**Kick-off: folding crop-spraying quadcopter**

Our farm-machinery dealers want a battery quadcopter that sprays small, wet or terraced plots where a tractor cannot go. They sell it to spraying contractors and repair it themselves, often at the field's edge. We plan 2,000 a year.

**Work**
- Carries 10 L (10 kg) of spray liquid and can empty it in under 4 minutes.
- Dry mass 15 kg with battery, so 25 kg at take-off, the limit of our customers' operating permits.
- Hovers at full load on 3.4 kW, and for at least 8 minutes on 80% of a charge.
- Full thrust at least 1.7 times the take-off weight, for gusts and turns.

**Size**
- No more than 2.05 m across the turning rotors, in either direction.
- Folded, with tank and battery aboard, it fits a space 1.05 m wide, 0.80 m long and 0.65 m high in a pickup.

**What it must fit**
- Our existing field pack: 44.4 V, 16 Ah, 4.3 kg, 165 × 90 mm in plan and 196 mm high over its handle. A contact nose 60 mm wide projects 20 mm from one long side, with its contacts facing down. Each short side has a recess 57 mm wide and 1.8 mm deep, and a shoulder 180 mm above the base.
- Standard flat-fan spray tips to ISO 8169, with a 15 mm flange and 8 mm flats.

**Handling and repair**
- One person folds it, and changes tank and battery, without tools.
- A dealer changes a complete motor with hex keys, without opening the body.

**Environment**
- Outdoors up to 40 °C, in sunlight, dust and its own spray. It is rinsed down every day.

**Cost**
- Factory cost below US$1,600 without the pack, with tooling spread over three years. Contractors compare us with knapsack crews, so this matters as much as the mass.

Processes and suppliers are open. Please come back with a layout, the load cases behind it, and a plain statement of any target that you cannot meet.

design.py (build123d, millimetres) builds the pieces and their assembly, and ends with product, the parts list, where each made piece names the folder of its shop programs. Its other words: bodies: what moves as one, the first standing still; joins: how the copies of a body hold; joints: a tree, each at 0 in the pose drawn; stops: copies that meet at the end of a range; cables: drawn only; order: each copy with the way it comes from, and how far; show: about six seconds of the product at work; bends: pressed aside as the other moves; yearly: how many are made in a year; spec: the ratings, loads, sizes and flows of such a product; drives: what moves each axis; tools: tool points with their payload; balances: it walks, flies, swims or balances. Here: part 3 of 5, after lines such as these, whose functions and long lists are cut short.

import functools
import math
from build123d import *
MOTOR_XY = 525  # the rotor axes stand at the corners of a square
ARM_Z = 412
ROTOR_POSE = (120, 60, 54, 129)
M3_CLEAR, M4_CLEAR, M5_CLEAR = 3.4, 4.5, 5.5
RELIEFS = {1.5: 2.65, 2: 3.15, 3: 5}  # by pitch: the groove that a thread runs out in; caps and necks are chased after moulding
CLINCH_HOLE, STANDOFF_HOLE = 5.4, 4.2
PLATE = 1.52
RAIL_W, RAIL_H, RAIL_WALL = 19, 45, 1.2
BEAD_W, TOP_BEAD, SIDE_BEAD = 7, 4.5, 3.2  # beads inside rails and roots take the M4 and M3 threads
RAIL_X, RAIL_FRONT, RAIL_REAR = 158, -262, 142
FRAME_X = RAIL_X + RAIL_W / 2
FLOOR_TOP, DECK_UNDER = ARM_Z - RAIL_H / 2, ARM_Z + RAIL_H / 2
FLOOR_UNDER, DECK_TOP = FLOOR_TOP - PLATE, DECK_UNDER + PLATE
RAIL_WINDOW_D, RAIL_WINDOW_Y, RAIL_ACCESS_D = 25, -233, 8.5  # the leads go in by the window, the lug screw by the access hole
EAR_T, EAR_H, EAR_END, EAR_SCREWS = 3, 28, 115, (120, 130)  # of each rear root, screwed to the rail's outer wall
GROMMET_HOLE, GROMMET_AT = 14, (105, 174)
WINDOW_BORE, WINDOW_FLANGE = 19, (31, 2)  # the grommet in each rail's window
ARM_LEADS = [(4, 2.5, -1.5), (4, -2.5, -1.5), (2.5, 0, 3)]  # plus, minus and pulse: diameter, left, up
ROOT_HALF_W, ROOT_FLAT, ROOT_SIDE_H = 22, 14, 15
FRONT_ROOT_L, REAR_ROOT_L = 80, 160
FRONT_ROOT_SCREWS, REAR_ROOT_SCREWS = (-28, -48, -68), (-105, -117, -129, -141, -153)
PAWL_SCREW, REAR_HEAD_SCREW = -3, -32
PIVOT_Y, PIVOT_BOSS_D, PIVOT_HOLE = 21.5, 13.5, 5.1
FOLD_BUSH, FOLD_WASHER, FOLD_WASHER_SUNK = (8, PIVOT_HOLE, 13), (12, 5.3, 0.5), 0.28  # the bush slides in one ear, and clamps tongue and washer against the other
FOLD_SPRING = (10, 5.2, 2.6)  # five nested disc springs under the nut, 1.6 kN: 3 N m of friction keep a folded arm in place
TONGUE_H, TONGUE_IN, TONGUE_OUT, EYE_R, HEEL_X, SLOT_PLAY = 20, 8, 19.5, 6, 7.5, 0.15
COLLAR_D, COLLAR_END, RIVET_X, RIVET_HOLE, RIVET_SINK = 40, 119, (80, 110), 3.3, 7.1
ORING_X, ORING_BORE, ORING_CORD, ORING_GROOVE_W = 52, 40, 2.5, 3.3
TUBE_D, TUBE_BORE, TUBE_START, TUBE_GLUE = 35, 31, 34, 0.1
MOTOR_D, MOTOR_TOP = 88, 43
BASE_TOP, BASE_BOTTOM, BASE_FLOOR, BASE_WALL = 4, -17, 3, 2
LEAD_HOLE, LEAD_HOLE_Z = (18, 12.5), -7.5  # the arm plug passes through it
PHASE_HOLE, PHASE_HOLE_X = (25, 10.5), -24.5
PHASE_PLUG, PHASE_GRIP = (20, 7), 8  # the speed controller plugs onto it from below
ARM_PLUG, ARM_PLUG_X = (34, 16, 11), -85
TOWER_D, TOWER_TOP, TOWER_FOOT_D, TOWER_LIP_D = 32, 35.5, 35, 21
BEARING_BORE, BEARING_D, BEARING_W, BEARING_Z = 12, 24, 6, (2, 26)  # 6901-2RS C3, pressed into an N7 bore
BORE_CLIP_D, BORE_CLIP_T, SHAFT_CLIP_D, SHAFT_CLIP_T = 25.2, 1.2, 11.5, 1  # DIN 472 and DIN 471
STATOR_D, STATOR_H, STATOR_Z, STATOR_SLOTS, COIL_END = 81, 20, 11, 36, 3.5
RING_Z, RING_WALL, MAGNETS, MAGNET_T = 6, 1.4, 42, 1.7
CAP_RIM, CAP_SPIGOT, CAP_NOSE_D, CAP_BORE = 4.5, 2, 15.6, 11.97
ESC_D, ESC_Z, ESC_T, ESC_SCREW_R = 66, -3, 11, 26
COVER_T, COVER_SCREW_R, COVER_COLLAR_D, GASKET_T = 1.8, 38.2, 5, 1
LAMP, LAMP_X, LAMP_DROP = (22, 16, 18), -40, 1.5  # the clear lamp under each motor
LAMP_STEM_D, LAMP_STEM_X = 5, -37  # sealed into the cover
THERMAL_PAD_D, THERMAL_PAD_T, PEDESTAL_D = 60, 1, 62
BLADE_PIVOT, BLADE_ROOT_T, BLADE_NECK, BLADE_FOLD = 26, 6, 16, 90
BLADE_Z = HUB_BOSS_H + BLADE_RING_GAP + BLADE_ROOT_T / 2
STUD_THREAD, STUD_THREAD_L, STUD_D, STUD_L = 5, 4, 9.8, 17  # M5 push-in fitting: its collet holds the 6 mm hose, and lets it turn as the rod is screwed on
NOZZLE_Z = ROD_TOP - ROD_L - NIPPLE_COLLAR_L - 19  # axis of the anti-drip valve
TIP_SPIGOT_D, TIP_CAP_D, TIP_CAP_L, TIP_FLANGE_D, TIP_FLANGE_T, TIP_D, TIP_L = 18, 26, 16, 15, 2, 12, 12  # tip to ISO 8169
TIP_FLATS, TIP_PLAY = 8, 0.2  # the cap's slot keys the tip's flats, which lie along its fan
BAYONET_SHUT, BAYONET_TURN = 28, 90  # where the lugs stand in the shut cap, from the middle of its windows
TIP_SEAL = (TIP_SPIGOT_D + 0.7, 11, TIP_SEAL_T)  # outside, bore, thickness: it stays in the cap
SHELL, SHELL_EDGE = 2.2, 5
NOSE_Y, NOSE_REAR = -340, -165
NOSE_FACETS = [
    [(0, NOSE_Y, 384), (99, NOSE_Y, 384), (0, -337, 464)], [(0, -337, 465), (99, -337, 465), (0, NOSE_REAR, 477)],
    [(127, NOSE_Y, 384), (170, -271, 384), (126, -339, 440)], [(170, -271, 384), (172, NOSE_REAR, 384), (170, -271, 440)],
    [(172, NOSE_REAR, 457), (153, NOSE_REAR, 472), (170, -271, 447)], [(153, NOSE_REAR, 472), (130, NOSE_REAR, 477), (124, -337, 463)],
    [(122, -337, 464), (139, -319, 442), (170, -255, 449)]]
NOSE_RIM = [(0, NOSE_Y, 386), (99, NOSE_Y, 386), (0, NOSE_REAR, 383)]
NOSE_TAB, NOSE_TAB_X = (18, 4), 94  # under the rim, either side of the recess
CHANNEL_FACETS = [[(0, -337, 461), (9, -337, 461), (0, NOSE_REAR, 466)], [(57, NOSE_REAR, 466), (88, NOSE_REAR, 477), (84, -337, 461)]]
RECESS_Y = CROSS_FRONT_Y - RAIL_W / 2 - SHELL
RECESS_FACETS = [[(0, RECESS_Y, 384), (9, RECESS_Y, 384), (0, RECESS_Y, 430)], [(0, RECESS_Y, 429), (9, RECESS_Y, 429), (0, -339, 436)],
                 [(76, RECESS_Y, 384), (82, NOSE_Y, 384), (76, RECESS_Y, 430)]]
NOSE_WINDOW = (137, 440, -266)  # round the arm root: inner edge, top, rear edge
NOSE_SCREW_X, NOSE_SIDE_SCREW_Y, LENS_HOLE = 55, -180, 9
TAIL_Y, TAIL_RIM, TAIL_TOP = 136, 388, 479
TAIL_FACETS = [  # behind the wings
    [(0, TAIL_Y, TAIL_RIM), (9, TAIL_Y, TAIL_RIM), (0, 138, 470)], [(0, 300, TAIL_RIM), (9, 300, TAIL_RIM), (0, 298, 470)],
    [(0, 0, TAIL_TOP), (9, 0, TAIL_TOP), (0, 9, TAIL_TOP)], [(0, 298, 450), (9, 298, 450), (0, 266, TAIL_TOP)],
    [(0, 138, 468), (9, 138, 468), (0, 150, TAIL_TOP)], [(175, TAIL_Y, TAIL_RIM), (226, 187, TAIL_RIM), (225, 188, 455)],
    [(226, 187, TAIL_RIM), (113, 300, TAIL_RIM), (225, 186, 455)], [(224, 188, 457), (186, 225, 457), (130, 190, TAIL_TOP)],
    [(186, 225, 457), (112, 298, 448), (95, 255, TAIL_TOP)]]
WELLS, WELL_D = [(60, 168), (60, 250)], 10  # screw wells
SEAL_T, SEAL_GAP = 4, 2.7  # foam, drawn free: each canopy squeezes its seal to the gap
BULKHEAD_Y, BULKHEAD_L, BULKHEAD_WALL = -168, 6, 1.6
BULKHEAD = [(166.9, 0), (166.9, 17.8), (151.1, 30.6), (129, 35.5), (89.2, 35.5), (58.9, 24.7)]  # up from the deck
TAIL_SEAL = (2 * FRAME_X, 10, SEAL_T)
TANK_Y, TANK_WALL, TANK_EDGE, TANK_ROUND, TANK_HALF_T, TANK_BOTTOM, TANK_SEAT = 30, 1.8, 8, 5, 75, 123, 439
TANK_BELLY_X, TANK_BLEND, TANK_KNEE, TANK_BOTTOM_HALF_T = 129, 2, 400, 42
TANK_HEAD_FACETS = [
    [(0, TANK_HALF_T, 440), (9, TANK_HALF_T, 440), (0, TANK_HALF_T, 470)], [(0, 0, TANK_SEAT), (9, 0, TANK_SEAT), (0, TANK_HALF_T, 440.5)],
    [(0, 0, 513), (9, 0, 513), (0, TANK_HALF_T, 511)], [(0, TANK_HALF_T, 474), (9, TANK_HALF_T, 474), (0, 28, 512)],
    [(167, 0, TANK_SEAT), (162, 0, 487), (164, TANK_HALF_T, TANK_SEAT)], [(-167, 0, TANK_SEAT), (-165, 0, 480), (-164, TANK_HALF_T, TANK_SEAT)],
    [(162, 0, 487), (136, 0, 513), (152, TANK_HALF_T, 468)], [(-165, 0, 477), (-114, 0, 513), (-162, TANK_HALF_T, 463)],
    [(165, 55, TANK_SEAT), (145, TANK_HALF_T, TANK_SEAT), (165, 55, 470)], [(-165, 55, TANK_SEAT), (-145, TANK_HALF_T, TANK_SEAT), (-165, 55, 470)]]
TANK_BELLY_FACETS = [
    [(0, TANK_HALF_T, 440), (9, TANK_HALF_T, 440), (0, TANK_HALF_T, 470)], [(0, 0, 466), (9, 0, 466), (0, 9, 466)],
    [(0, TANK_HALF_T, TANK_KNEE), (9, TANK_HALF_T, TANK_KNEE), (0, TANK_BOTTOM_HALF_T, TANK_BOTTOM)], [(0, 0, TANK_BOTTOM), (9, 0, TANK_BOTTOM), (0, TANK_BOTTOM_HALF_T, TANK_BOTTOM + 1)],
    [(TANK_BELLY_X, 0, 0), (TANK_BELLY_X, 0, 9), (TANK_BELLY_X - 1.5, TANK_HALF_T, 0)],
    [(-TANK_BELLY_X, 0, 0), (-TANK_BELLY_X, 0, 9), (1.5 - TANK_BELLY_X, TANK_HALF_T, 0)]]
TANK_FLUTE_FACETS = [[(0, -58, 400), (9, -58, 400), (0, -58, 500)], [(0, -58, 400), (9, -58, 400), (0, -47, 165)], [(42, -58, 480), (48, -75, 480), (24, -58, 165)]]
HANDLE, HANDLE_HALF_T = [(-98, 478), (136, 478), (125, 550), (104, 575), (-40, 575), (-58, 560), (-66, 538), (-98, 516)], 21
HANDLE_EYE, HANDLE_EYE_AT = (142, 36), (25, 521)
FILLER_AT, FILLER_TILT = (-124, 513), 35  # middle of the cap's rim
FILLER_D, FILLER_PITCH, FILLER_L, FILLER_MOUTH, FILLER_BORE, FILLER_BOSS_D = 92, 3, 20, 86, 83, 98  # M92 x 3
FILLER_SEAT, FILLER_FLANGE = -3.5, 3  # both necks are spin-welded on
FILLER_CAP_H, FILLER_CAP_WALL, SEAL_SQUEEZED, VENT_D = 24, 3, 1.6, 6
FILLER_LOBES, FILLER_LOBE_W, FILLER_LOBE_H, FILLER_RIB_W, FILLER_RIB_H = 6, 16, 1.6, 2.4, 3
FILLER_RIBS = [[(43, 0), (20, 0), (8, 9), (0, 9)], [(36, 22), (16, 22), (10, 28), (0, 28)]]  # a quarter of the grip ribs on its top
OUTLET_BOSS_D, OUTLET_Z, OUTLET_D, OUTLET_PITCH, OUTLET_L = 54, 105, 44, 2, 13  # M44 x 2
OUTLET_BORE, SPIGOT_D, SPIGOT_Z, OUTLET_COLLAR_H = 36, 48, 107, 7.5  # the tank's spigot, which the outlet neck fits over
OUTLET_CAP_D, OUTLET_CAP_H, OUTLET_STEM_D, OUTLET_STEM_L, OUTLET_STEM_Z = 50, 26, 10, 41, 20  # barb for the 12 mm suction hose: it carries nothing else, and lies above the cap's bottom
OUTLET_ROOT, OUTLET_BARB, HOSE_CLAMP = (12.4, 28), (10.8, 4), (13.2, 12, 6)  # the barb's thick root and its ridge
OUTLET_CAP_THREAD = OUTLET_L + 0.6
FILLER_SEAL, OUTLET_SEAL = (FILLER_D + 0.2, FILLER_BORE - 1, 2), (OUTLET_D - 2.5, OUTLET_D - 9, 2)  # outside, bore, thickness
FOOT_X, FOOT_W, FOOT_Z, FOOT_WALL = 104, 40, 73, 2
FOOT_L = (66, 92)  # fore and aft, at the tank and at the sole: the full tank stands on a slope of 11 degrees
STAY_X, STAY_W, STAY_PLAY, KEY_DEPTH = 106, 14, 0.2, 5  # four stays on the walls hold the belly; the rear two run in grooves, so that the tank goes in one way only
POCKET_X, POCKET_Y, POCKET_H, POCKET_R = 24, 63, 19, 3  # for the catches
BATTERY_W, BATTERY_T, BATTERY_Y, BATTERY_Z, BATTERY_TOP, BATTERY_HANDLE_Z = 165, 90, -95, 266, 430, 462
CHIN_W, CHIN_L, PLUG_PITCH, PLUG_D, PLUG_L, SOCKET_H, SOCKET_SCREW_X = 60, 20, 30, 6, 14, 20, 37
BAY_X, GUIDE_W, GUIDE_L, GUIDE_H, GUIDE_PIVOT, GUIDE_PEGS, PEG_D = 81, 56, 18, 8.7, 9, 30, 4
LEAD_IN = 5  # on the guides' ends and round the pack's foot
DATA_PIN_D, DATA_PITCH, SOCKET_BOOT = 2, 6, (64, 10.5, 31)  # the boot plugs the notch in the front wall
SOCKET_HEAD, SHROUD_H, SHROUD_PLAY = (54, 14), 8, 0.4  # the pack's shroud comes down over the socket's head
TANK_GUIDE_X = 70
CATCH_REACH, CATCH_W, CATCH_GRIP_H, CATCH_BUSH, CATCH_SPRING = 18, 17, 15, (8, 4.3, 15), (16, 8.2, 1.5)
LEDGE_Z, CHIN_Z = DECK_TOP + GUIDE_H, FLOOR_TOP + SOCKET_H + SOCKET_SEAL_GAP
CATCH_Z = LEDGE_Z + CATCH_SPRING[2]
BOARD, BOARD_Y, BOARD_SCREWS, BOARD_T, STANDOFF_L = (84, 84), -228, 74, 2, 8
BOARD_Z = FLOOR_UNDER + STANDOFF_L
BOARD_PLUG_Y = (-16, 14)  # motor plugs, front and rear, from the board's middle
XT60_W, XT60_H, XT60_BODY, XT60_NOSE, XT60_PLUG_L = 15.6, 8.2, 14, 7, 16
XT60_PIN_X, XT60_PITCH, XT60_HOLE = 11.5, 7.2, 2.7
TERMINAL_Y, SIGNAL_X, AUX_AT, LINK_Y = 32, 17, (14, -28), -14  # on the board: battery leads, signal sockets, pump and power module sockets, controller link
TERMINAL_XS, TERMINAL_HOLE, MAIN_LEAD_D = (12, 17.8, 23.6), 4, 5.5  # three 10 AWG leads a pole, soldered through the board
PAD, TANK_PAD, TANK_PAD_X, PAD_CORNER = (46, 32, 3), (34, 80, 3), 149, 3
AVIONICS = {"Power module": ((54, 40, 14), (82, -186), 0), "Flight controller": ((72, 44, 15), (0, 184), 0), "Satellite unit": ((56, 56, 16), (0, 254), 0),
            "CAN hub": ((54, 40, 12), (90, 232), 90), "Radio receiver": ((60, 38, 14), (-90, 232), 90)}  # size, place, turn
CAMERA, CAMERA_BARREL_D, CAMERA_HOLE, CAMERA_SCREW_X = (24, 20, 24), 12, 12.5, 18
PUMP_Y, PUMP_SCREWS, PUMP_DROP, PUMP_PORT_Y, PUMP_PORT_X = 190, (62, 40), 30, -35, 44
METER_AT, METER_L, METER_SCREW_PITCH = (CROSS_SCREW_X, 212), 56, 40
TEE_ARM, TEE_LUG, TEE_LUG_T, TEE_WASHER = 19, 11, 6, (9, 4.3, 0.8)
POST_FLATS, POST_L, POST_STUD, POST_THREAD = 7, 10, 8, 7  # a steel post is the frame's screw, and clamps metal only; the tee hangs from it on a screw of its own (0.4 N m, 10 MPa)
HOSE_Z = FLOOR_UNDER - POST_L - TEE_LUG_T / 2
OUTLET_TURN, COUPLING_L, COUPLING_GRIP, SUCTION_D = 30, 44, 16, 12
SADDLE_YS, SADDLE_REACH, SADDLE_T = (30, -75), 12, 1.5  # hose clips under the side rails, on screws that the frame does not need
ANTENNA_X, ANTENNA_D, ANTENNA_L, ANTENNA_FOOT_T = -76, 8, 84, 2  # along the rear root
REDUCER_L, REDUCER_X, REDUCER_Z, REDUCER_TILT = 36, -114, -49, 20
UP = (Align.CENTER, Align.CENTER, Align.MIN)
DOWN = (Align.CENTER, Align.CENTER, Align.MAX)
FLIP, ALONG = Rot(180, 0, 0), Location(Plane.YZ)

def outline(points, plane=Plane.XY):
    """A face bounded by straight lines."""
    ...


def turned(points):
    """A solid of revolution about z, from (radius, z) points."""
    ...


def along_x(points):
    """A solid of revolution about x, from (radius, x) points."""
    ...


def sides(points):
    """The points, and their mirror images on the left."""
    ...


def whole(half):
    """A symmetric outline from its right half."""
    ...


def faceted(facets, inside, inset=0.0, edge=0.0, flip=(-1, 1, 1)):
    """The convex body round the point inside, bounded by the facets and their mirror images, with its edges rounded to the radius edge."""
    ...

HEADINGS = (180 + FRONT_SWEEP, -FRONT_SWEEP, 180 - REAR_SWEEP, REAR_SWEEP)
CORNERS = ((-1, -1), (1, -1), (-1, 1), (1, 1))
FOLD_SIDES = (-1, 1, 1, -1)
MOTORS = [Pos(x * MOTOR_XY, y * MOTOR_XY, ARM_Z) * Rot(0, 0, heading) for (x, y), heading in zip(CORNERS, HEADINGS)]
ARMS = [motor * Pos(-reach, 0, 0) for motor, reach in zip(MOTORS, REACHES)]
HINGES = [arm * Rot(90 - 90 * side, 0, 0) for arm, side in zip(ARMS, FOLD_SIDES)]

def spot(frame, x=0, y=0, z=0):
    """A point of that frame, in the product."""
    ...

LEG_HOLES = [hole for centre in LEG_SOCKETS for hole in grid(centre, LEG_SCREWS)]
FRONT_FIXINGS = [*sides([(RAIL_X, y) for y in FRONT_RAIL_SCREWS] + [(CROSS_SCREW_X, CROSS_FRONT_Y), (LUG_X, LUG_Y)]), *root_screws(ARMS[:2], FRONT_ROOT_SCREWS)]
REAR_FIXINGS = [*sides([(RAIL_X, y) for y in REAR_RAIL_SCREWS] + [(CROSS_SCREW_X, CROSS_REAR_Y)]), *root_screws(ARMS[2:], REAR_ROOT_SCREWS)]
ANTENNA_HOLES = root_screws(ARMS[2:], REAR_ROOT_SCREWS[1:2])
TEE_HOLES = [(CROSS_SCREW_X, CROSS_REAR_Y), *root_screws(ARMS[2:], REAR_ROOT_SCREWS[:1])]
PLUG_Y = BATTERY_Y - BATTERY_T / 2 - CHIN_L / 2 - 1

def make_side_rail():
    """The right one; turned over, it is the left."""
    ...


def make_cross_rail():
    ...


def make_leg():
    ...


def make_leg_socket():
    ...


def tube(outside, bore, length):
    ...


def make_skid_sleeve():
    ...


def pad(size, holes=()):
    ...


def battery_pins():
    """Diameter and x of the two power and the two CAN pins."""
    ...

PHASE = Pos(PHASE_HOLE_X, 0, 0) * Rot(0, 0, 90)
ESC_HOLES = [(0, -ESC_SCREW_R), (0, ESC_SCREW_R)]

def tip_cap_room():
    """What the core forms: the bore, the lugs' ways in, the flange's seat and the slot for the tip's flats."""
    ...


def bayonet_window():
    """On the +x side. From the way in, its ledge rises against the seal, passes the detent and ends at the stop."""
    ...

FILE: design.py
def make_tip_cap():
    """Drawn mouth down, with a wing for the fingers over each lug's way in."""
    r = TIP_CAP_D / 2
    with BuildPart() as cap:
        add(turned([(0, 0), (r + 0.6, 0), (r, TIP_CAP_L / 2), (r - 1.2, TIP_CAP_L - 3), (r - 4, TIP_CAP_L), (0, TIP_CAP_L)]))
        for side in (-1, 1):
            for z, out, size in ((0, r + 1, (8, 3)), (TIP_CAP_L + 8, r - 1.5, (2, 2))):
                with BuildSketch(Plane.XY.offset(z)):
                    with Locations(Rot(0, 0, BAYONET_SHUT + side * BAYONET_TURN) * Pos(out, 0)):
                        Rectangle(*size)
            loft()
        add(tip_cap_room(), mode=Mode.SUBTRACT)
        with PolarLocations(0, 2):
            add(bayonet_window(), mode=Mode.SUBTRACT)
    return cap.part


def make_tip_seal():
    return tube(*TIP_SEAL)


# Canopies
@functools.cache
def nose_body(inset=0.0):
    """The front canopy's outside, or what lies inset within it; it runs on past the rim and the open rear."""
    past = [[(0, 0, 360), (9, 0, 360), (0, 9, 360)], [(0, NOSE_REAR + 20, 0), (9, NOSE_REAR + 20, 0), (0, NOSE_REAR + 20, 9)]]
    with BuildPart() as body:
        add(faceted(NOSE_FACETS + past, (0, -250, 420), inset, SHELL_EDGE))
        add(faceted(CHANNEL_FACETS, (0, -250, 500), -inset), mode=Mode.SUBTRACT)
        add(faceted(RECESS_FACETS, (0, -350, 400), -inset), mode=Mode.SUBTRACT)
    return body.part


def nose_windows():
    """What is cut away round the front arm roots."""
    x, z, y = NOSE_WINDOW
    return [faceted([[(s * x, y, 0), (s * x, y, 9), (s * (x - 2), NOSE_Y, 0)], [(0, y, z), (9, y, z), (0, NOSE_Y, z + 2)], [(0, y, 0), (9, y, 0), (0, y, 9)]], (s * 200, -300, 400), flip=(1, 1, 1))
            for s in (-1, 1)]


def nose_moulding():
    with BuildPart() as kept:  # all above the rim, and the two tabs
        add(faceted([NOSE_RIM, [(0, NOSE_REAR, 0), (9, NOSE_REAR, 0), (0, NOSE_REAR, 9)]], (0, -250, 420)))
        with BuildSketch(Plane.XZ.offset(-NOSE_Y)):
            with Locations(*sides([(NOSE_TAB_X, NOSE_RIM[0][2])])):
                RectangleRounded(NOSE_TAB[0], 2 * NOSE_TAB[1], 2)
        extrude(amount=2 * SHELL, both=True)
    with BuildPart() as canopy:
        add(nose_body())
        add(nose_body(SHELL), mode=Mode.SUBTRACT)
        add(kept.part, mode=Mode.INTERSECT)
        add(nose_windows(), mode=Mode.SUBTRACT)
        with BuildSketch(Plane.XZ.offset(-RECESS_Y)):
            with Locations((0, ARM_Z)):
                Circle(LENS_HOLE / 2)
                with Locations(*sides([(NOSE_SCREW_X, 0)])):
                    Circle(M3_CLEAR / 2)
        extrude(amount=2 * SHELL, both=True, mode=Mode.SUBTRACT)
    return canopy.part


def make_front_canopy():
    with BuildPart() as canopy:
        add(nose_moulding())
        with Locations((0, NOSE_SIDE_SCREW_Y, ARM_Z)):
            Cylinder(M3_CLEAR / 2, 3 * FRAME_X, rotation=(0, 90, 0), mode=Mode.SUBTRACT)
    return canopy.part


@functools.cache
def tail_body(inset=0.0):
    """The rear canopy's outside, or what lies inset within it; it runs on below the rim."""
    return faceted([*TAIL_FACETS, [(0, 0, 360), (9, 0, 360), (0, 9, 360)]], (0, 200, 420), inset, SHELL_EDGE)


def tail_windows():
    """What is cut away, from the rim up: over the decks at the front, and round each rear root."""
    windows = [Solid.extrude(outline(whole([(FRAME_X + EAR_T + 4.5, 350), (FRAME_X + EAR_T + 3, DECK_TOP + SEAL_GAP)]), Plane.XZ.offset(-100)), (0, TAIL_Y - 100 + 8, 0))]
    for arm in ARMS[2:]:
        face = outline(whole([(ROOT_HALF_W + 2, -60), (ROOT_HALF_W + 0.5, ROOT_SIDE_H + 1), (ROOT_FLAT + 1, RAIL_H / 2 + 0.6)]), Plane.YZ.offset(-105))
        windows.append(Solid.extrude(face, (40, 0, 0)).moved(arm))
    return windows


def make_rear_canopy():
    floor, r = DECK_TOP + SHELL, WELL_D / 2
    with BuildPart() as canopy:
        add(tail_body())
        add(tail_body(SHELL), mode=Mode.SUBTRACT)
        split(bisect_by=Plane.XY.offset(TAIL_RIM), keep=Keep.TOP)
        add(tail_windows(), mode=Mode.SUBTRACT)
        with Locations(*sides(WELLS)):
            add(turned([(0, DECK_TOP), (r + 1.8, DECK_TOP), (r + 3, TAIL_TOP - 1), (0, TAIL_TOP - 1)]))
            add(turned([(0, DECK_TOP), (M4_CLEAR / 2, DECK_TOP), (M4_CLEAR / 2, floor), (r, floor), (r + 1.2, TAIL_TOP + 1), (0, TAIL_TOP + 1)]), mode=Mode.SUBTRACT)
    return canopy.part


def bulkhead_face(grown=0.0):
    return Face(outline(whole(BULKHEAD)).outer_wire().offset_2d(grown, kind=Kind.INTERSECTION)) if grown else outline(whole(BULKHEAD))


def make_bulkhead():
    """Shuts the front canopy's open rear, and carries its seal on the rim. Drawn flat: x across, y up from the deck."""
    with BuildPart() as wall:
        extrude(bulkhead_face(), amount=BULKHEAD_L, taper=0.5)
        extrude(Pos(0, 0, BULKHEAD_L) * bulkhead_face(-BULKHEAD_WALL), amount=BULKHEAD_WALL - BULKHEAD_L, taper=1, mode=Mode.SUBTRACT)
    return wall.part


def make_front_seal():
    """A foam arch over the bulkhead."""
    with BuildPart() as seal:
        with BuildSketch():
            add(bulkhead_face(SEAL_T))
            add(bulkhead_face(), mode=Mode.SUBTRACT)
            Rectangle(4 * FRAME_X, 2 * SEAL_T, align=(Align.CENTER, Align.MAX), mode=Mode.SUBTRACT)
        extrude(amount=BULKHEAD_L)
    return seal.part


def make_rear_seal():
    """A foam strip under the rear canopy's front wall. The other walls hang over the deck's edge as a skirt."""
    return pad(TAIL_SEAL)


# Tank
FILLER = Pos(FILLER_AT[0], 0, FILLER_AT[1]) * Rot(0, -FILLER_TILT, 0)

def tank_handle(inset):
    with BuildPart() as handle:
        with BuildSketch(Plane.XZ) as side:
            add(outline(HANDLE))
            if inset:
                offset(amount=-inset, kind=Kind.INTERSECTION)
            fillet(side.vertices(), 14 - inset)
            with Locations(HANDLE_EYE_AT):
                RectangleRounded(*(v + 2 * inset for v in HANDLE_EYE), 12 + inset, mode=Mode.SUBTRACT)
        extrude(amount=HANDLE_HALF_T - inset, taper=2)
        fillet(handle.faces().sort_by(Axis.Y)[0].edges(), TANK_EDGE - inset)
        mirror(about=Plane.XZ)
    return handle.part


def creases(part):
    """The sharp hollow edges of a solid."""
    inward, found = {}, []
    for face in part.faces():
        for edge in face.edges().filter_by(lambda e: e.length > 0.01):
            normal = face.normal_at(edge @ 0.5)
            if edge in inward and inward[edge].dot(normal) > math.sin(math.radians(20)):
                found.append(edge)
            inward[edge] = normal.cross(edge % 0.5)
    return found


def tank_pocket(inset):
    """A recess in the rear wall, whose sill a catch hooks over."""
    with BuildPart() as pocket:
        for y, half_w, sill, top in ((POCKET_Y - inset, POCKET_X, 0.4, POCKET_H - 3), (TANK_HALF_T, POCKET_X + 3, 0, POCKET_H)):
            with BuildSketch(Plane.XZ.offset(-y)):
                with Locations((0, (sill + top) / 2)):
                    RectangleRounded(2 * (half_w + inset), top - sill + 2 * inset, POCKET_R + inset)
        loft(ruled=True)
        fillet(pocket.faces().sort_by(Axis.Y)[0].edges(), POCKET_R - 1 + inset)
    return pocket.part


def tank_groove(x, inset):
    """Down the rear wall, for a stay; it runs out in the belly's taper."""
    floor, top = TANK_HALF_T - KEY_DEPTH, DECK_TOP + 2
    flanks = [[(x + s * (STAY_W / 2 + 2), floor, 0), (x + s * (STAY_W / 2 + 2), floor, 9), (x + s * (STAY_W / 2 + 4), TANK_HALF_T, 0)] for s in (-1, 1)]
    facets = [[(0, floor, 0), (9, floor, 0), (0, floor, 9)], [(0, floor, top), (9, floor, top), (0, TANK_HALF_T, top + 1)], [(0, 90, 0), (9, 90, 0), (0, 90, 9)], *flanks]
    return faceted(facets, (x, 80, TANK_KNEE), -inset, POCKET_R, flip=(1, 1, 1))


@functools.cache
def tank_body(inset=0.0):
    """The tank's outside as blown, or its room: the filler is still shut, and the outlet runs on as the blowing neck."""
    boss, outlet_boss = (d / 2 - inset for d in (FILLER_BOSS_D, OUTLET_BOSS_D))
    seat, outlet = FILLER_SEAT - 1.2 * inset, SPIGOT_D / 2 - inset
    pocket = tank_pocket(inset)
    with BuildPart() as body:
        add(faceted(TANK_HEAD_FACETS, (0, 0, 470), inset, TANK_EDGE, flip=(1, -1, 1)))
        for feature in (tank_handle(inset), FILLER * turned([(0, -40), (boss, -40), (boss, seat), (0, seat + 1.5)])):
            add(feature)
            fillet(creases(body.part), TANK_BLEND + inset)
        add(faceted(TANK_BELLY_FACETS, (0, 0, 300), inset, TANK_EDGE, flip=(1, -1, 1)))
        add(turned([(0, TANK_BOTTOM + 10), (outlet_boss, TANK_BOTTOM + 10), (outlet_boss, SPIGOT_Z + 12 + inset / 3), (outlet, SPIGOT_Z + 7 + inset / 3), (outlet, 40 - inset), (0, 40 - inset)]))
        fillet(creases(body.part), TANK_BLEND + inset)
        add(faceted(TANK_FLUTE_FACETS, (0, -90, 400), -inset, TANK_ROUND), mode=Mode.SUBTRACT)
        for side in (1, -1):
            add(Pos(side * TANK_GUIDE_X, 0, CATCH_Z - 0.5) * pocket, mode=Mode.SUBTRACT)
            add(tank_groove(side * STAY_X, inset), mode=Mode.SUBTRACT)
    return body.part


def make_tank():
    with BuildPart() as tank:
        add(tank_body())
        add(tank_body(TANK_WALL), mode=Mode.SUBTRACT)
        split(bisect_by=Plane.XY.offset(SPIGOT_Z), keep=Keep.TOP)
        with Locations(FILLER * Pos(0, 0, FILLER_SEAT)):
            Cylinder(FILLER_MOUTH / 2, 6 * TANK_WALL, mode=Mode.SUBTRACT)
    return tank.part


def filler_neck_profile(stock=0.0):
    """A spigot centres the neck in the tank's mouth. With stock, it is the moulding, before the thread is cut."""
    r, bore, flange = FILLER_D / 2, FILLER_BORE / 2, FILLER_SEAT + FILLER_FLANGE
    relief = flange + RELIEFS[FILLER_PITCH]
    outside = [(r + 2 * stock, flange), (r + stock, FILLER_L)] if stock else [(r - 2, flange), (r - 2, relief), (r, relief), (r, FILLER_L)]
    return [(bore, FILLER_SEAT - 2), (FILLER_MOUTH / 2 - 0.15, FILLER_SEAT - 2), (FILLER_MOUTH / 2 - 0.05, FILLER_SEAT + 0.18), (FILLER_BOSS_D / 2, FILLER_SEAT),
            (FILLER_BOSS_D / 2 - 0.1, flange), *outside, (bore - 0.25, FILLER_L)]


def make_filler_neck():
    with BuildPart() as neck:
        add(turned(filler_neck_profile()))
    return neck.part


def outlet_neck_profile(stock=0.0):
    """Drawn upside down, from the collar's face. With stock, it is the moulding, before the thread is cut."""
    r, collar, relief, floor = OUTLET_D / 2, OUTLET_BOSS_D / 2, RELIEFS[OUTLET_PITCH], OUTLET_Z - SPIGOT_Z
    outside = [(r + 2 * stock, 0), (r + stock, OUTLET_L)] if stock else [(r - 1.4, 0), (r - 1.4, relief), (r, relief), (r, OUTLET_L)]
    return [(OUTLET_BORE / 2 + 0.2, floor), (SPIGOT_D / 2, floor), (SPIGOT_D / 2 + 0.06, -OUTLET_COLLAR_H), (collar, -OUTLET_COLLAR_H), (collar - 0.1, 0), *outside, (OUTLET_BORE / 2, OUTLET_L)]


def make_outlet_neck():
    with BuildPart() as neck:
        add(turned(outlet_neck_profile()))
    return neck.part


def make_filler_cap():
    r, ceiling = FILLER_D / 2, FILLER_L + SEAL_SQUEEZED
    outside = r + FILLER_CAP_WALL
    with BuildPart() as cap:
        add(turned([(r, 0), (outside + FILLER_LOBE_H, 0), (outside + FILLER_LOBE_H - 0.5, FILLER_CAP_H - 5), (r, FILLER_CAP_H - 1)]))
        with BuildSketch():
            with PolarLocations(outside, FILLER_LOBES):
                Rectangle(10, FILLER_LOBE_W)
        extrude(amount=FILLER_CAP_H, taper=2, mode=Mode.INTERSECT)
        add(turned([(r, 0), (outside + 0.5, 0), (outside, FILLER_CAP_H - 3), (outside - 2.4, FILLER_CAP_H), (0, FILLER_CAP_H), (0, ceiling), (r, ceiling)]))
        with BuildSketch(Plane.XY.offset(FILLER_CAP_H)):
            for rib in FILLER_RIBS:
                for a, b in zip(rib, rib[1:]):
                    with Locations(Pos((Vector(a) + Vector(b)) / 2) * Rot(0, 0, math.degrees(math.atan2(b[1] - a[1], b[0] - a[0])))):
                        SlotCenterToCenter(math.dist(a, b), FILLER_RIB_W)
            mirror(about=Plane.YZ)
            mirror(about=Plane.XZ)
        extrude(amount=FILLER_RIB_H)
        with Locations((0, 0, ceiling)):
            Cylinder(VENT_D / 2, FILLER_CAP_H - ceiling, align=UP, mode=Mode.SUBTRACT)
    return cap.part


def make_filler_seal():
    return tube(*FILLER_SEAL)


def outlet_bore():
    """The passage in the outlet cap's stem."""
    stem, inner = OUTLET_STEM_D / 2, OUTLET_CAP_D / 2 - 10
    return Pos(0, 0, OUTLET_STEM_Z) * Rot(0, 0, 90) * along_x([(0, inner), (stem - 2.2, inner), (stem - 1.9, OUTLET_STEM_L), (0, OUTLET_STEM_L)])


def make_outlet_cap():
    """Drawn mouth down. The mouth lands on the neck's collar, which sets the seal's squeeze and the way that the barb points; the barb leaves at +y, above the seal's step."""
    r, step, wall = OUTLET_CAP_D / 2, OUTLET_L + SEAL_SQUEEZED, 2.4
    stem, root, shoulder, ridge = OUTLET_STEM_D / 2, OUTLET_ROOT[0] / 2, OUTLET_ROOT[1], OUTLET_STEM_L - OUTLET_BARB[1]
    with BuildPart() as cap:
        add(turned([(0, 0), (r, 0), (r, step + 2), (r - 5.5, step + 3), (r - 5.8, OUTLET_CAP_H - 0.4), (0, OUTLET_CAP_H + 0.6)]))
        with Locations(Pos(0, 0, OUTLET_STEM_Z) * Rot(0, 0, 90)):
            add(along_x([(0, r - 9), (root - 0.8, r - 9), (root, r - 5), (root, shoulder - 2), (stem, shoulder), (stem, ridge - 0.3), (OUTLET_BARB[0] / 2, ridge), (stem - 0.5, OUTLET_STEM_L), (0, OUTLET_STEM_L)]))
        add(turned([(0, 0), (0, OUTLET_CAP_H - wall), (r - 8.5, OUTLET_CAP_H - wall), (r - 8.3, step), (OUTLET_SEAL[0] / 2, step), (OUTLET_SEAL[0] / 2, OUTLET_CAP_THREAD),
                    (OUTLET_D / 2, OUTLET_CAP_THREAD), (OUTLET_D / 2, 0)]), mode=Mode.SUBTRACT)
        add(outlet_bore(), mode=Mode.SUBTRACT)
    return cap.part


def make_outlet_seal():
    return tube(*OUTLET_SEAL)


def foot_body(inset=0.0):
    """The foot's outside, or its hollow."""
    with BuildPart() as body:
        for z, width, length in ((inset or -1, FOOT_W - 2, FOOT_L[0]), (TANK_BOTTOM - FOOT_Z, FOOT_W, FOOT_L[1])):
            with BuildSketch(Plane.XY.offset(z)):
                RectangleRounded(width - 2 * inset, length - 2 * inset, 15 - inset)
        loft(ruled=True)
    return body.part


def make_tank_foot():
    """Drawn upside down, a cup that stands on its rim: the top, which is welded to the tank, follows the ridge of its bottom."""
    half = TANK_BOTTOM_HALF_T
    with BuildPart() as foot:
        add(foot_body())
        add(foot_body(FOOT_WALL), mode=Mode.SUBTRACT)
        extrude(outline([(-half, -1), (0, 0), (half, -1), (half, -9), (-half, -9)], Plane.YZ), amount=FOOT_W, both=True, mode=Mode.SUBTRACT)
    return foot.part


def make_distribution_board():
    with BuildPart() as board:
        with BuildSketch():
            RectangleRounded(*BOARD, 4)
            with GridLocations(BOARD_SCREWS, BOARD_SCREWS, 2, 2):
                Circle(1.6, mode=Mode.SUBTRACT)
            with Locations(*sides([(BOARD[0] / 2 - XT60_PIN_X, y + side * XT60_PITCH / 2) for y in BOARD_PLUG_Y for side in (-1, 1)])):
                Circle(XT60_HOLE / 2, mode=Mode.SUBTRACT)
            with Locations(*sides([(x, TERMINAL_Y) for x in TERMINAL_XS])):
                Circle(TERMINAL_HOLE / 2, mode=Mode.SUBTRACT)
        extrude(amount=BOARD_T)
    return board.part


# Standard parts
def make_screw(d, length, button=False):
    """ISO 4762, or ISO 7380 with the button head."""
    head, high, key = ({3: (5.7, 1.65, 2), 4: (7.6, 2.2, 2.5)} if button else {3: (5.5, 3, 2.5), 4: (7, 4, 3), 5: (8.5, 5, 4)})[d]
    with BuildPart() as screw:
        Cylinder(d / 2, length, align=DOWN)
        chamfer(screw.edges().sort_by(Axis.Z)[0], 0.12 * d)
        crown = [(head / 2, 0.15 * high), (0.44 * head, 0.5 * high), (0.25 * head, high)] if button else [(head / 2, 0.9 * high), (0.45 * head, high)]
        add(turned([(0, 0), (head / 2, 0), *crown, (0, high)]))
        with BuildSketch(Plane.XY.offset(high)):
            RegularPolygon(key / 2, 6, major_radius=False)
        extrude(amount=-0.55 * high, mode=Mode.SUBTRACT)
    return screw.part


def make_tapping_screw():
    """Pan head, 3.5 x 9.5."""
    with BuildPart() as screw:
        add(turned([(0, -9.5), (0.35, -9.5), (1.75, -6.7), (1.75, 0), (3.3, 0), (3.3, 1.7), (2.25, 2.9), (0, 2.9)]))
        with Locations((0, 0, 2.9)):
            Box(3.9, 0.8, 3.2, mode=Mode.SUBTRACT)
            Box(0.8, 3.9, 3.2, mode=Mode.SUBTRACT)
    return screw.part


def make_lock_nut(d):
    flats, hexagon, high = {4: (7, 3.2, 5), 5: (8, 4.7, 6.2)}[d]
    with BuildPart() as nut:
        with BuildSketch():
            RegularPolygon(flats / 2, 6, major_radius=False)
        extrude(amount=hexagon)
        Cylinder(0.45 * flats, high, align=UP)
        Cylinder(d / 2, high, align=UP, mode=Mode.SUBTRACT)
    return nut.part


def ring(points):
    with BuildPart() as part:
        add(turned(points))
    return part.part


def make_clinch_nut():
    return ring([(2, -0.9), (CLINCH_HOLE / 2, -0.9), (CLINCH_HOLE / 2, 0), (3.95, 0), (3.95, 2), (2, 2)])


def make_catch_spring():
    """Two discs, back to back."""
    outside, bore, high = CATCH_SPRING
    r, inner, disc = outside / 2, bore / 2, 0.4
    return ring([(r, 0), (r, disc), (inner + 0.5, high / 2), (r, high - disc), (r, high), (inner, high / 2 + disc), (inner, high / 2 - disc)])


def make_fold_spring():
    """Five discs, nested."""
    outside, bore, high = FOLD_SPRING
    dish = high - 5 * 0.5
    return ring([(outside / 2, 0), (outside / 2, high - dish), (bore / 2, high), (bore / 2, dish)])


def make_o_ring(bore):
    with BuildPart() as part:
        Torus((bore + ORING_CORD) / 2, ORING_CORD / 2)
    return part.part


def make_rivet():
    """Drawn as set, from the collar's surface."""
    grip = (COLLAR_D - TUBE_BORE) / 2 + 0.1
    return ring([(0, -0.55), (3, -0.55), (1.6, -1.95), (1.6, -grip), (2.3, -grip - 0.6), (2.3, -grip - 1.6), (1.6, -grip - 3.2), (0, -grip - 3.2)])


def make_bearing_outer():
    r, top = BEARING_D / 2, BEARING_W
    return ring([(8, 0.3), (10.2, 0.3), (10.2, 0), (r, 0), (r, top), (10.2, top), (10.2, top - 0.3), (8, top - 0.3)])


def make_bore_circlip():
    r = BORE_CLIP_D / 2
    with BuildPart() as clip:
        with BuildSketch():
            Circle(r)
            with Locations((0, -0.5)):
                Circle(r - 2.1, mode=Mode.SUBTRACT)
            with PolarLocations(r - 2.25, 2, 245, 100):
                Circle(2.15)
                Circle(1, mode=Mode.SUBTRACT)
            Rectangle(5.2, 2 * r, align=(Align.CENTER, Align.MAX), mode=Mode.SUBTRACT)
        extrude(amount=BORE_CLIP_T)
    return clip.part


def make_shaft_circlip():
    r = SHAFT_CLIP_D / 2
    with BuildPart() as clip:
        with BuildSketch():
            with Locations((0, 0.35)):
                Circle(r + 1.45)
            with PolarLocations(r + 1.6, 2, 243, 108):
                Circle(1.7)
                Circle(0.85, mode=Mode.SUBTRACT)
            Circle(r, mode=Mode.SUBTRACT)
            Rectangle(3.2, 2 * r, align=(Align.CENTER, Align.MAX), mode=Mode.SUBTRACT)
        extrude(amount=SHAFT_CLIP_T)
    return clip.part


def panel_grommet(hole, bore, panel, flange, lip):
    """In a panel that stands on z = 0."""
    r, outside = hole / 2, flange / 2
    return ring([(bore / 2, -lip), (outside, -lip), (outside, 0), (r, 0), (r, panel), (outside, panel), (outside, panel + lip), (bore / 2, panel + lip)])


def make_grommet():
    return panel_grommet(GROMMET_HOLE, 10, PLATE, GROMMET_HOLE + 4, 1.5)


def make_window_grommet():
    with BuildPart() as part:
        add(panel_grommet(RAIL_WINDOW_D, WINDOW_BORE, SIDE_BEAD, *WINDOW_FLANGE))
        fillet(part.edges().filter_by(GeomType.CIRCLE).filter_by(lambda edge: abs(edge.radius - WINDOW_BORE / 2) < 0.01), 2.5)
    return part.part


def seal_insert(hole, length):
    """A rubber plug for an oblong hole, over a flange at z = 0."""
    with BuildPart() as insert:
        for grown, amount in ((2.4, -1.5), (0.8, length)):
            with BuildSketch():
                SlotOverall(*(v + grown for v in hole))
            extrude(amount=amount)
    return insert.part


def make_lead_bush():
    """Slit from each hole to its edge, so that it opens over the leads; the window presses the slits shut."""
    with BuildPart() as bush:
        add(seal_insert(LEAD_HOLE, 7))
        for bore, x, y in ARM_LEADS:
            with Locations((x, y)):
                Cylinder(bore / 2, 20, mode=Mode.SUBTRACT)
                Box(0.1, LEAD_HOLE[1], 20, align=(Align.CENTER, Align.MIN if y > 0 else Align.MAX, Align.CENTER), mode=Mode.SUBTRACT)
    return bush.part


def phase_section(grown=0.0):
    """One round and one square end key the phase plug."""
    length, width = (v + grown for v in PHASE_PLUG)
    with BuildSketch() as section:
        SlotOverall(length, width)
        RectangleRounded(length / 2, width, 1.5, align=(Align.MIN, Align.CENTER))
    return section.face()


def make_phase_plug():
    """Drawn at its height in the motor: the stator's core backs it."""
    with BuildPart() as plug:
        extrude(Pos(0, 0, ESC_Z - PHASE_GRIP) * phase_section(), amount=STATOR_Z - ESC_Z + PHASE_GRIP)
        chamfer(plug.edges().group_by(Axis.Z)[0], 0.6)
    return plug.part


def make_phase_bush():
    with BuildPart() as bush:
        add(seal_insert(PHASE_HOLE, BASE_FLOOR))
        extrude(phase_section(-0.4), amount=2 * BASE_FLOOR, both=True, mode=Mode.SUBTRACT)
    return bush.part


def make_cable_tie(bundle):
    """Drawn tight, with its head at -x."""
    with BuildPart() as tie:
        with Locations((-bundle / 2 - 1.8, 0, 0)):
            Box(3.6, 5, 4.7)
        Cylinder(bundle / 2 + 1, 2.5)
        Cylinder(bundle / 2, 4.7, mode=Mode.SUBTRACT)
    return tie.part


# Bought units
@functools.cache
def make_stator_core():
    r = STATOR_D / 2
    with BuildPart() as core:
        with BuildSketch():
            Circle(29.5)
            with PolarLocations(34, STATOR_SLOTS):
                Rectangle(11, 2.4)
            with PolarLocations(r - 0.85, STATOR_SLOTS):
                Rectangle(1.5, 5.2)
            Circle(TOWER_D / 2, mode=Mode.SUBTRACT)
            with PolarLocations(23, 10):
                Circle(4, mode=Mode.SUBTRACT)
        extrude(amount=STATOR_H)
    return core.part


def make_stator_winding():
    with BuildPart() as winding:
        for k in range(STATOR_SLOTS):
            with BuildSketch(Plane.YZ.rotated((0, 0, 360 * k / STATOR_SLOTS)).offset(29.7)):
                with Locations((0, STATOR_H / 2)):
                    Rectangle(5.8, STATOR_H + 2 * COIL_END)
                    Rectangle(2.4, STATOR_H, mode=Mode.SUBTRACT)
        extrude(amount=8.8)
    return winding.part


def make_magnet_ring():
    back = MOTOR_D / 2 - RING_WALL
    with BuildPart() as part:
        with Locations((0, 0, RING_Z)):
            add(tube(MOTOR_D, 2 * back, MOTOR_TOP - CAP_RIM - RING_Z))
        with BuildSketch(Plane.XY.offset(STATOR_Z)):
            with PolarLocations(back - MAGNET_T / 2 + 0.1, MAGNETS):
                Rectangle(MAGNET_T + 0.2, 5)
        extrude(amount=STATOR_H)
    return part.part


def make_speed_controller():
    """Potted; it hangs from z = 0, with the phase socket in its top and the power stage's heat plate below."""
    with BuildPart() as unit:
        Cylinder(ESC_D / 2, ESC_T, align=DOWN)
        with Locations(*[(x, y, -2) for x, y in ESC_HOLES]):
            Cylinder(M3_CLEAR / 2, 4, mode=Mode.SUBTRACT)
            Cylinder(4, ESC_T, align=DOWN, mode=Mode.SUBTRACT)
        extrude(PHASE * phase_section(0.1), amount=-PHASE_GRIP, mode=Mode.SUBTRACT)
    return unit.part


def make_thermal_pad():
    with BuildPart() as part:
        Cylinder(THERMAL_PAD_D / 2, THERMAL_PAD_T, align=UP)
    return part.part


def make_arm_lamp():
    """Its collar lies under z = 0, and the stem points up."""
    length, width, height = LAMP
    with BuildPart() as lamp:
        with BuildSketch(Plane.XY.offset(-LAMP_DROP)):
            with Locations((LAMP_X, 0)):
                SlotOverall(length, width)
        extrude(amount=-height)
        fillet(lamp.edges().group_by(Axis.Z)[0], width / 2 - 1)
        with Locations((LAMP_STEM_X, 0)):
            Cylinder(LAMP_STEM_D, LAMP_DROP, align=DOWN)
            Cylinder(LAMP_STEM_D / 2, COVER_T + GASKET_T, align=UP)
    return lamp.part


def make_hose_stud():
    """Stands on z = 0, with its release collar up."""
    r, stud = STUD_D / 2, STUD_THREAD / 2
    return ring([(1.25, -STUD_THREAD_L), (stud, -STUD_THREAD_L), (stud, 0), (r, 0), (r, STUD_L - 3), (r - 1, STUD_L - 3), (r - 1, STUD_L - 1), (r, STUD_L - 1), (r, STUD_L), (3.1, STUD_L), (3.1, 3), (1.25, 3)])


def make_spray_tip():
    with BuildPart() as tip:
        add(turned([(3, 0), (TIP_FLANGE_D / 2, 0), (TIP_FLANGE_D / 2, TIP_FLANGE_T), (TIP_D / 2, TIP_FLANGE_T), (TIP_D / 2, TIP_L - 2), (TIP_D / 2 - 2, TIP_L), (0.5, TIP_L), (0.5, TIP_L - 3), (2.6, TIP_L - 5)]))
        with Locations((0, 0, TIP_L)):
            Box(TIP_D, 1.2, 4, mode=Mode.SUBTRACT)
        with Locations(*[(0, side * (TIP_FLATS + TIP_D) / 2, TIP_FLANGE_T) for side in (-1, 1)]):
            Box(TIP_D, TIP_D, TIP_L, align=UP, mode=Mode.SUBTRACT)
    return tip.part


def make_battery():
    """Drawn at its height in the bay. The catches bear on its shoulders; its live contacts lie deep in the chin, behind a shroud."""
    half, shoulder, front, grip = BATTERY_W / 2, CATCH_Z, -BATTERY_T / 2, BAY_X + GUIDE_PIVOT - CATCH_REACH - 1
    with BuildPart() as pack:
        with BuildSketch(Plane.XY.offset(BATTERY_Z)):
            RectangleRounded(BATTERY_W, BATTERY_T, 8)
            with Locations(*sides([(BAY_X - 0.3 + 5, 0)])):
                Rectangle(10, GUIDE_W + 1, mode=Mode.SUBTRACT)
        extrude(amount=shoulder - BATTERY_Z)
        extrude(outline(whole([(grip - 12, BATTERY_TOP), (grip - 4, shoulder)]), Plane.XZ), amount=BATTERY_T, both=True, mode=Mode.SUBTRACT)
        for plane, edge in ((Plane.XZ, half), (Plane.YZ, -front)):
            for side in (-1, 1):
                extrude(outline([(side * edge, BATTERY_Z + LEAD_IN), (side * edge, BATTERY_Z), (side * (edge - LEAD_IN), BATTERY_Z)], plane), amount=BATTERY_W, both=True, mode=Mode.SUBTRACT)
        with BuildSketch(Plane.XZ):  # handle
            with BuildLine():
                ThreePointArc((-grip, shoulder - 2), (0, BATTERY_HANDLE_Z), (grip, shoulder - 2))
                ThreePointArc((-grip, shoulder - 11), (0, BATTERY_HANDLE_Z - 8), (grip, shoulder - 11))
                Line((-grip, shoulder - 2), (-grip, shoulder - 11))
                Line((grip, shoulder - 2), (grip, shoulder - 11))
            make_face()
        extrude(amount=9, both=True)
        with Locations((0, front - CHIN_L / 2 + 1, CHIN_Z - SHROUD_H)):
            Box(CHIN_W, CHIN_L + 2, BATTERY_TOP - CHIN_Z + SHROUD_H, align=UP)
        with BuildSketch(Plane.XY.offset(CHIN_Z)):
            with Locations((0, PLUG_Y - BATTERY_Y)):
                RectangleRounded(*(v + 2 * SHROUD_PLAY for v in SOCKET_HEAD), PAD_CORNER)
        extrude(amount=-SHROUD_H, taper=-3, mode=Mode.SUBTRACT)
        for d, x in battery_pins():
            with Locations((x, PLUG_Y - BATTERY_Y, CHIN_Z)):
                Cylinder(d / 2 + 0.02, PLUG_L + 1, align=UP, mode=Mode.SUBTRACT)
    return pack.part


def make_battery_socket():
    """Its pins are dead until the pack is on; then its head stands in the pack's shroud, with the seal round each pin. The leads are potted in the boot at -y."""
    boot_w, boot_l, boot_h = SOCKET_BOOT
    with BuildPart() as socket:
        add(pad((*SOCKET_HEAD, SOCKET_H)))
        with BuildSketch():
            SlotOverall(2 * SOCKET_SCREW_X + 12, 12)
            with Locations(*sides([(SOCKET_SCREW_X, 0)])):
                Circle(2, mode=Mode.SUBTRACT)
        extrude(amount=8)
        Box(SOCKET_HEAD[0], CHIN_L / 2 + 1, SOCKET_H - SHROUD_H, align=(Align.CENTER, Align.MAX, Align.MIN))
        with Locations((0, -CHIN_L / 2 - 0.5)):
            Box(boot_w, boot_l, boot_h, align=(Align.CENTER, Align.MAX, Align.MIN))
        for d, x in battery_pins():
            with Locations((x, 0, SOCKET_H)):
                add(turned([(0, 0), (d / 2, 0), (d / 2, PLUG_L - d / 3), (d / 4, PLUG_L), (0, PLUG_L)]))
    return socket.part


def xt60_section(inset=0.0):
    """Two bevelled corners key the connector."""
    w, low, high = XT60_W / 2 - inset, inset, XT60_H - inset
    return outline([(-w, low), (w - 2, low), (w, low + 2), (w, high - 2), (w - 2, high), (-w, high)], Plane.YZ)


def make_motor_socket():
    """It lies on z = 0, with the board's edge at x = 0."""
    with BuildPart() as socket:
        extrude(xt60_section(), amount=-XT60_BODY)
        extrude(xt60_section(0.8), amount=XT60_NOSE)
        with Locations(*[(-XT60_PIN_X, side * XT60_PITCH / 2) for side in (-1, 1)]):
            Cylinder(XT60_HOLE / 2 - 0.1, BOARD_T + 1, align=DOWN)
    return socket.part


def make_motor_plug():
    with BuildPart() as plug:
        extrude(xt60_section(), amount=XT60_PLUG_L)
        extrude(xt60_section(0.8), amount=XT60_NOSE, mode=Mode.SUBTRACT)
    return plug.part


def make_arm_plug():
    """Both halves, mated."""
    with BuildPart() as plug:
        Box(*ARM_PLUG)
        fillet(plug.edges().filter_by(Axis.X), 5)
    return plug.part


def make_hose_saddle():
    """A P-clip that hangs from z = 0, with its loop at -x."""
    with BuildPart() as clip:
        with BuildSketch(Plane.XZ):
            with Locations((-SADDLE_REACH, -4.2 - SADDLE_T)):
                Circle(4.2 + SADDLE_T)
                Circle(4.2, mode=Mode.SUBTRACT)
            with Locations((-SADDLE_REACH, 0)):
                Rectangle(SADDLE_REACH + 5, SADDLE_T, align=(Align.MIN, Align.MAX))
        extrude(amount=5, both=True)
        Cylinder(M4_CLEAR / 2, SADDLE_T, align=DOWN, mode=Mode.SUBTRACT)
    return clip.part


def make_module(name):
    """A cased avionics module, with sockets in all four faces."""
    w, l, h = AVIONICS[name][0]
    with BuildPart() as case:
        with BuildSketch():
            RectangleRounded(w, l, 4)
        extrude(amount=h)
        chamfer(case.edges().group_by(Axis.Z)[-1], 1.2)
        with Locations((0, 0, 4)), GridLocations(w / 3, l, 3, 2):
            Box(w / 5, 2, 4, mode=Mode.SUBTRACT)
        with Locations((0, 0, 4)), GridLocations(w, 0, 2, 1):
            Box(2, l - 14, 4, mode=Mode.SUBTRACT)
    return case.part


def make_camera():
    """Its flange lies on y = 0, and the lens looks to -y."""
    with BuildPart() as camera:
        Box(*CAMERA, align=(Align.CENTER, Align.MIN, Align.CENTER))
        with BuildSketch(Plane.XZ):
            SlotOverall(2 * CAMERA_SCREW_X + 9, 10)
            with Locations(*sides([(CAMERA_SCREW_X, 0)])):
                Circle(M3_CLEAR / 2, mode=Mode.SUBTRACT)
        extrude(amount=-2)
        with BuildSketch(Plane.XZ):
            Circle(CAMERA_BARREL_D / 2)
        extrude(amount=RAIL_W - 0.3)
    return camera.part


def make_antenna():
    """It hangs from z = 0, on an aluminium foot that two of the root's screws hold."""
    near, far = REAR_ROOT_SCREWS[:2]
    with BuildPart() as antenna:
        with BuildSketch():
            with Locations(((ANTENNA_X + far) / 2, 0)):
                SlotCenterToCenter(ANTENNA_X - far, 11)
            with Locations((near, 0), (far, 0)):
                Circle(M4_CLEAR / 2, mode=Mode.SUBTRACT)
        extrude(amount=-ANTENNA_FOOT_T)
        with Locations((ANTENNA_X, 0)):
            Cylinder(ANTENNA_D / 2, ANTENNA_L, align=DOWN)
        fillet(antenna.edges().sort_by(Axis.Z)[0], 3)
    return antenna.part


def pump_rotor(play):
    """Magnet, shaft and eccentric, along x."""
    return along_x([(0, -32 - play), (7 + play, -32 - play), (7 + play, -22 + play), (2.5 + play, -22 + play), (2.5 + play, -play), (12 + play, -play), (12 + play, 44 + play),
                    (2.5 + play, 44 + play), (2.5 + play, 58), (0, 58)])


def make_pump_rotor():
    with BuildPart() as rotor:
        add(pump_rotor(0))
    return rotor.part


def make_pump():
    """It hangs from z = 0, with the head at -y: liquid comes in at -x and leaves at +x."""
    with BuildPart() as pump:
        with BuildSketch():
            RectangleRounded(PUMP_SCREWS[0] + 12, PUMP_SCREWS[1] + 12, 5)
            with GridLocations(*PUMP_SCREWS, 2, 2):
                Circle(M4_CLEAR / 2, mode=Mode.SUBTRACT)
        extrude(amount=-3)
        Box(24, PUMP_SCREWS[1], PUMP_DROP, align=DOWN)
        with BuildSketch(Plane.XZ.offset(12)):
            with Locations((0, -PUMP_DROP)):
                RectangleRounded(50, 50, 10)
        extrude(amount=44)
        with Locations(Pos(0, 0, -PUMP_DROP) * Rot(0, 0, 90)):
            add(along_x([(0, -12), (21, -12), (21, 55), (18, 58), (0, 58)]))
            add(pump_rotor(0.05), mode=Mode.SUBTRACT)
        with Locations((0, PUMP_PORT_Y - 8, -PUMP_DROP)):
            add(along_x([(0, -PUMP_PORT_X), (10, -PUMP_PORT_X), (10, 0), (7.5, 0), (7.5, PUMP_PORT_X), (0, PUMP_PORT_X)]))
            add(along_x([(0, -PUMP_PORT_X), (6.1, -PUMP_PORT_X), (6.1, -26), (3, -26), (3, 26), (4.1, 26), (4.1, PUMP_PORT_X), (0, PUMP_PORT_X)]), mode=Mode.SUBTRACT)
    return pump.part


def make_flow_meter():
    drop = FLOOR_UNDER - HOSE_Z
    with BuildPart() as meter:
        with BuildSketch():
            SlotOverall(METER_SCREW_PITCH + 11, 14)
            with Locations(*sides([(METER_SCREW_PITCH / 2, 0)])):
                Circle(M4_CLEAR / 2, mode=Mode.SUBTRACT)
        extrude(amount=-3)
        Cylinder(14, drop + 10, align=DOWN)
        with Locations((0, 0, -drop)):
            Cylinder(7.5, METER_L, rotation=(90, 0, 0))
            Cylinder(4.1, METER_L, rotation=(90, 0, 0), mode=Mode.SUBTRACT)
    return meter.part


def push_in(reach, hose):
    """One branch of a push-in fitting along x, with its release collar."""
    r = hose / 2 + 3
    return along_x([(0, 0), (r - 1.5, 0), (r, 4), (r, reach - 3.5), (r - 2, reach - 3), (r - 2, reach - 1.5), (r - 0.3, reach - 1.5), (r - 0.3, reach), (0, reach)])


def fitting(branches, reach):
    """branches: the direction and the hose of each."""
    with BuildPart() as part:
        for angle, hose in branches:
            with Locations(Rot(0, 0, angle)):
                add(push_in(reach, hose))
        for angle, hose in branches:
            with Locations(Rot(0, 0, angle)):
                Cylinder(hose / 2 + 0.1, reach, rotation=(0, 90, 0), align=UP, mode=Mode.SUBTRACT)
    return part.part


def make_tee():
    """The branch points to -y, the mounting lug to +y."""
    with BuildPart() as tee:
        add(fitting([(0, 8), (180, 8), (270, 8)], TEE_ARM))
        with BuildSketch():
            with Locations((0, TEE_LUG)):
                Circle(4.5)
                Rectangle(9, TEE_LUG - 4.3, align=(Align.CENTER, Align.MAX))
                Circle(M4_CLEAR / 2, mode=Mode.SUBTRACT)
        extrude(amount=TEE_LUG_T / 2, both=True)
    return tee.part


def make_coupling():
    """Both halves, mated: the stem at -x goes into the pump's inlet, the tank's hose in at +x."""
    half, stem = COUPLING_L / 2, SUCTION_D / 2
    with BuildPart() as coupling:
        add(push_in(half, SUCTION_D))
        add(along_x([(0, -half - COUPLING_GRIP), (stem + 0.12, -half - COUPLING_GRIP), (stem + 0.12, -half), (8, 1 - half), (8, -8), (10, -8), (10, 8), (0, 8)]))
        add(along_x([(0, -half - COUPLING_GRIP), (4, -half - COUPLING_GRIP), (4, 0), (stem + 0.1, 0), (stem + 0.1, half), (0, half)]), mode=Mode.SUBTRACT)
    return coupling.part


def make_hose_clamp():
    """Drawn pinched shut, with its ear at +x."""
    outside, bore, width = HOSE_CLAMP
    with BuildPart() as clamp:
        with Locations((outside / 2, 0)):
            Box(5, 4, width)
        Cylinder(outside / 2, width)
        Cylinder(bore / 2, width, mode=Mode.SUBTRACT)
    return clamp.part

def make_tee_post():
    """The hexagon hangs from z = 0, and the stud points up."""
    with BuildPart() as post:
        with BuildSketch():
            RegularPolygon(POST_FLATS / 2, 6, major_radius=False)
        extrude(amount=-POST_L)
        Cylinder(2, POST_STUD, align=UP)
        with Locations((0, 0, -POST_L)):
            Cylinder(2, POST_THREAD, align=UP, mode=Mode.SUBTRACT)
    return post.part


def make_reducer():
    return fitting([(180, 8), (0, 6)], REDUCER_L / 2)


def duckbill(wall):
    """Snaps into a wall that lies below z = 0, and opens downward."""
    r = VENT_D / 2
    return ring([(1.2, 1.2), (r + 2, 1.2), (r + 2, 0), (r, 0), (r, -wall), (r + 0.8, -wall), (1, -wall - 7), (0.3, -wall - 7)])


def make_vent_valve():
    return duckbill(FILLER_CAP_H - FILLER_L - SEAL_SQUEEZED)


def make_drain_valve():
    return duckbill(PLATE)


def make_strainer():
    """A cage that stands in the outlet neck; its rim lies in the seal's bore."""
    r = OUTLET_SEAL[1] / 2
    with BuildPart() as strainer:
        add(turned([(r + 0.15, 0), (r + 0.15, 2), (r - 1, 2), (r - 4, 22), (0, 24), (0, 23.2), (r - 4.8, 21.2), (r - 1.8, 0)]))
        with Locations((0, 0, 12)):
            with PolarLocations(r - 3, 6):
                Box(10, 10, 16, mode=Mode.SUBTRACT)  # the mesh in these windows is left out
        with Locations((0, 0, 23)):
            Cylinder(9, 4, mode=Mode.SUBTRACT)
    return strainer.part


# Where the copies stand
TANK = Pos(0, TANK_Y, 0)
CAP = TANK * FILLER
OUTLET = TANK * Pos(0, 0, OUTLET_Z) * Rot(0, 0, OUTLET_TURN) * Rot(0, 180, 0)  # the neck is welded on with its cap tight and the barb aimed
PUMP_PORT = (PUMP_Y + PUMP_PORT_Y - 8, FLOOR_UNDER - PUMP_DROP)
COUPLING = Pos(-PUMP_PORT_X - COUPLING_L / 2, *PUMP_PORT) * Rot(0, 0, 180)
ROTORS = [Pos(x * MOTOR_XY, y * MOTOR_XY, ARM_Z + MOTOR_TOP) * Rot(0, 0, pose) for (x, y), pose in zip(CORNERS, ROTOR_POSE)]
BLADES = [rotor * Rot(0, 0, turn) * Pos(BLADE_PIVOT, 0, BLADE_Z) for rotor in ROTORS for turn in (0, 180)]
NOZZLES = [Pos(x * MOTOR_XY, y * MOTOR_XY, ARM_Z + NOZZLE_Z) * Rot(0, 0, 90 + 90 * x) for x, y in CORNERS]
REDUCERS = [motor * Pos(REDUCER_X, 0, REDUCER_Z) * Rot(0, REDUCER_TILT, 0) for motor in MOTORS]
PIVOTS = [Pos(*spot(hinge, 0, PIVOT_Y)) for hinge in HINGES]
PIVOT_ENDS = [[way * (TONGUE_H / 2 + FOLD_BUSH[2] if way == side else RAIL_H / 2) for way in (1, -1)] for side in FOLD_SIDES]  # what head and springs bear on: the bush, or the other ear
PUMP_AXIS = Pos(0, PUMP_Y, FLOOR_UNDER - PUMP_DROP) * Rot(0, 0, 90)
SADDLE_HOLES = sides([(RAIL_X, y) for y in SADDLE_YS])
FLOOR_SCREWS = [h for h in FRONT_FIXINGS + REAR_FIXINGS if h not in LEG_HOLES + ANTENNA_HOLES + TEE_HOLES + SADDLE_HOLES]
TEE_LUGS = [Pos(*hole, HOSE_Z - drop) * Rot(0, 0, turn) for hole, drop, turn in zip(TEE_HOLES, (0, ANTENNA_FOOT_T, ANTENNA_FOOT_T), (0, HEADINGS[2], HEADINGS[3] + 180))]
TEES = [lug * Pos(0, -TEE_LUG, 0) for lug in TEE_LUGS]
BOARD_TOP = Pos(0, BOARD_Y, BOARD_Z + BOARD_T)
PLUGS = [BOARD_TOP * Pos(x * BOARD[0] / 2, BOARD_PLUG_Y[y > 0], 0) * Rot(0, 0, 90 - 90 * x) for x, y in CORNERS]
CANOPY_SIDE = FRAME_X + 2 + SHELL
MODULES = {name: Pos(*place, (DECK_TOP if k else FLOOR_TOP) + PAD[2]) * Rot(0, 0, turn) for k, (name, (_, place, turn)) in enumerate(AVIONICS.items())}  # the first stands in the power bay
ROOT_ENDS = [arm * Pos(-length, 0, 0) * ALONG for arm, length in zip(ARMS, 2 * [FRONT_ROOT_L] + 2 * [REAR_ROOT_L])]
PAWLS = [arm * Pos(PAWL_SCREW, 0, RAIL_H / 2) for arm in ARMS]

if __name__ == "__main__":
    side_rail, cross_rail, leg, leg_socket, skid_sleeve = make_side_rail(), make_cross_rail(), make_leg(), make_leg_socket(), make_skid_sleeve()
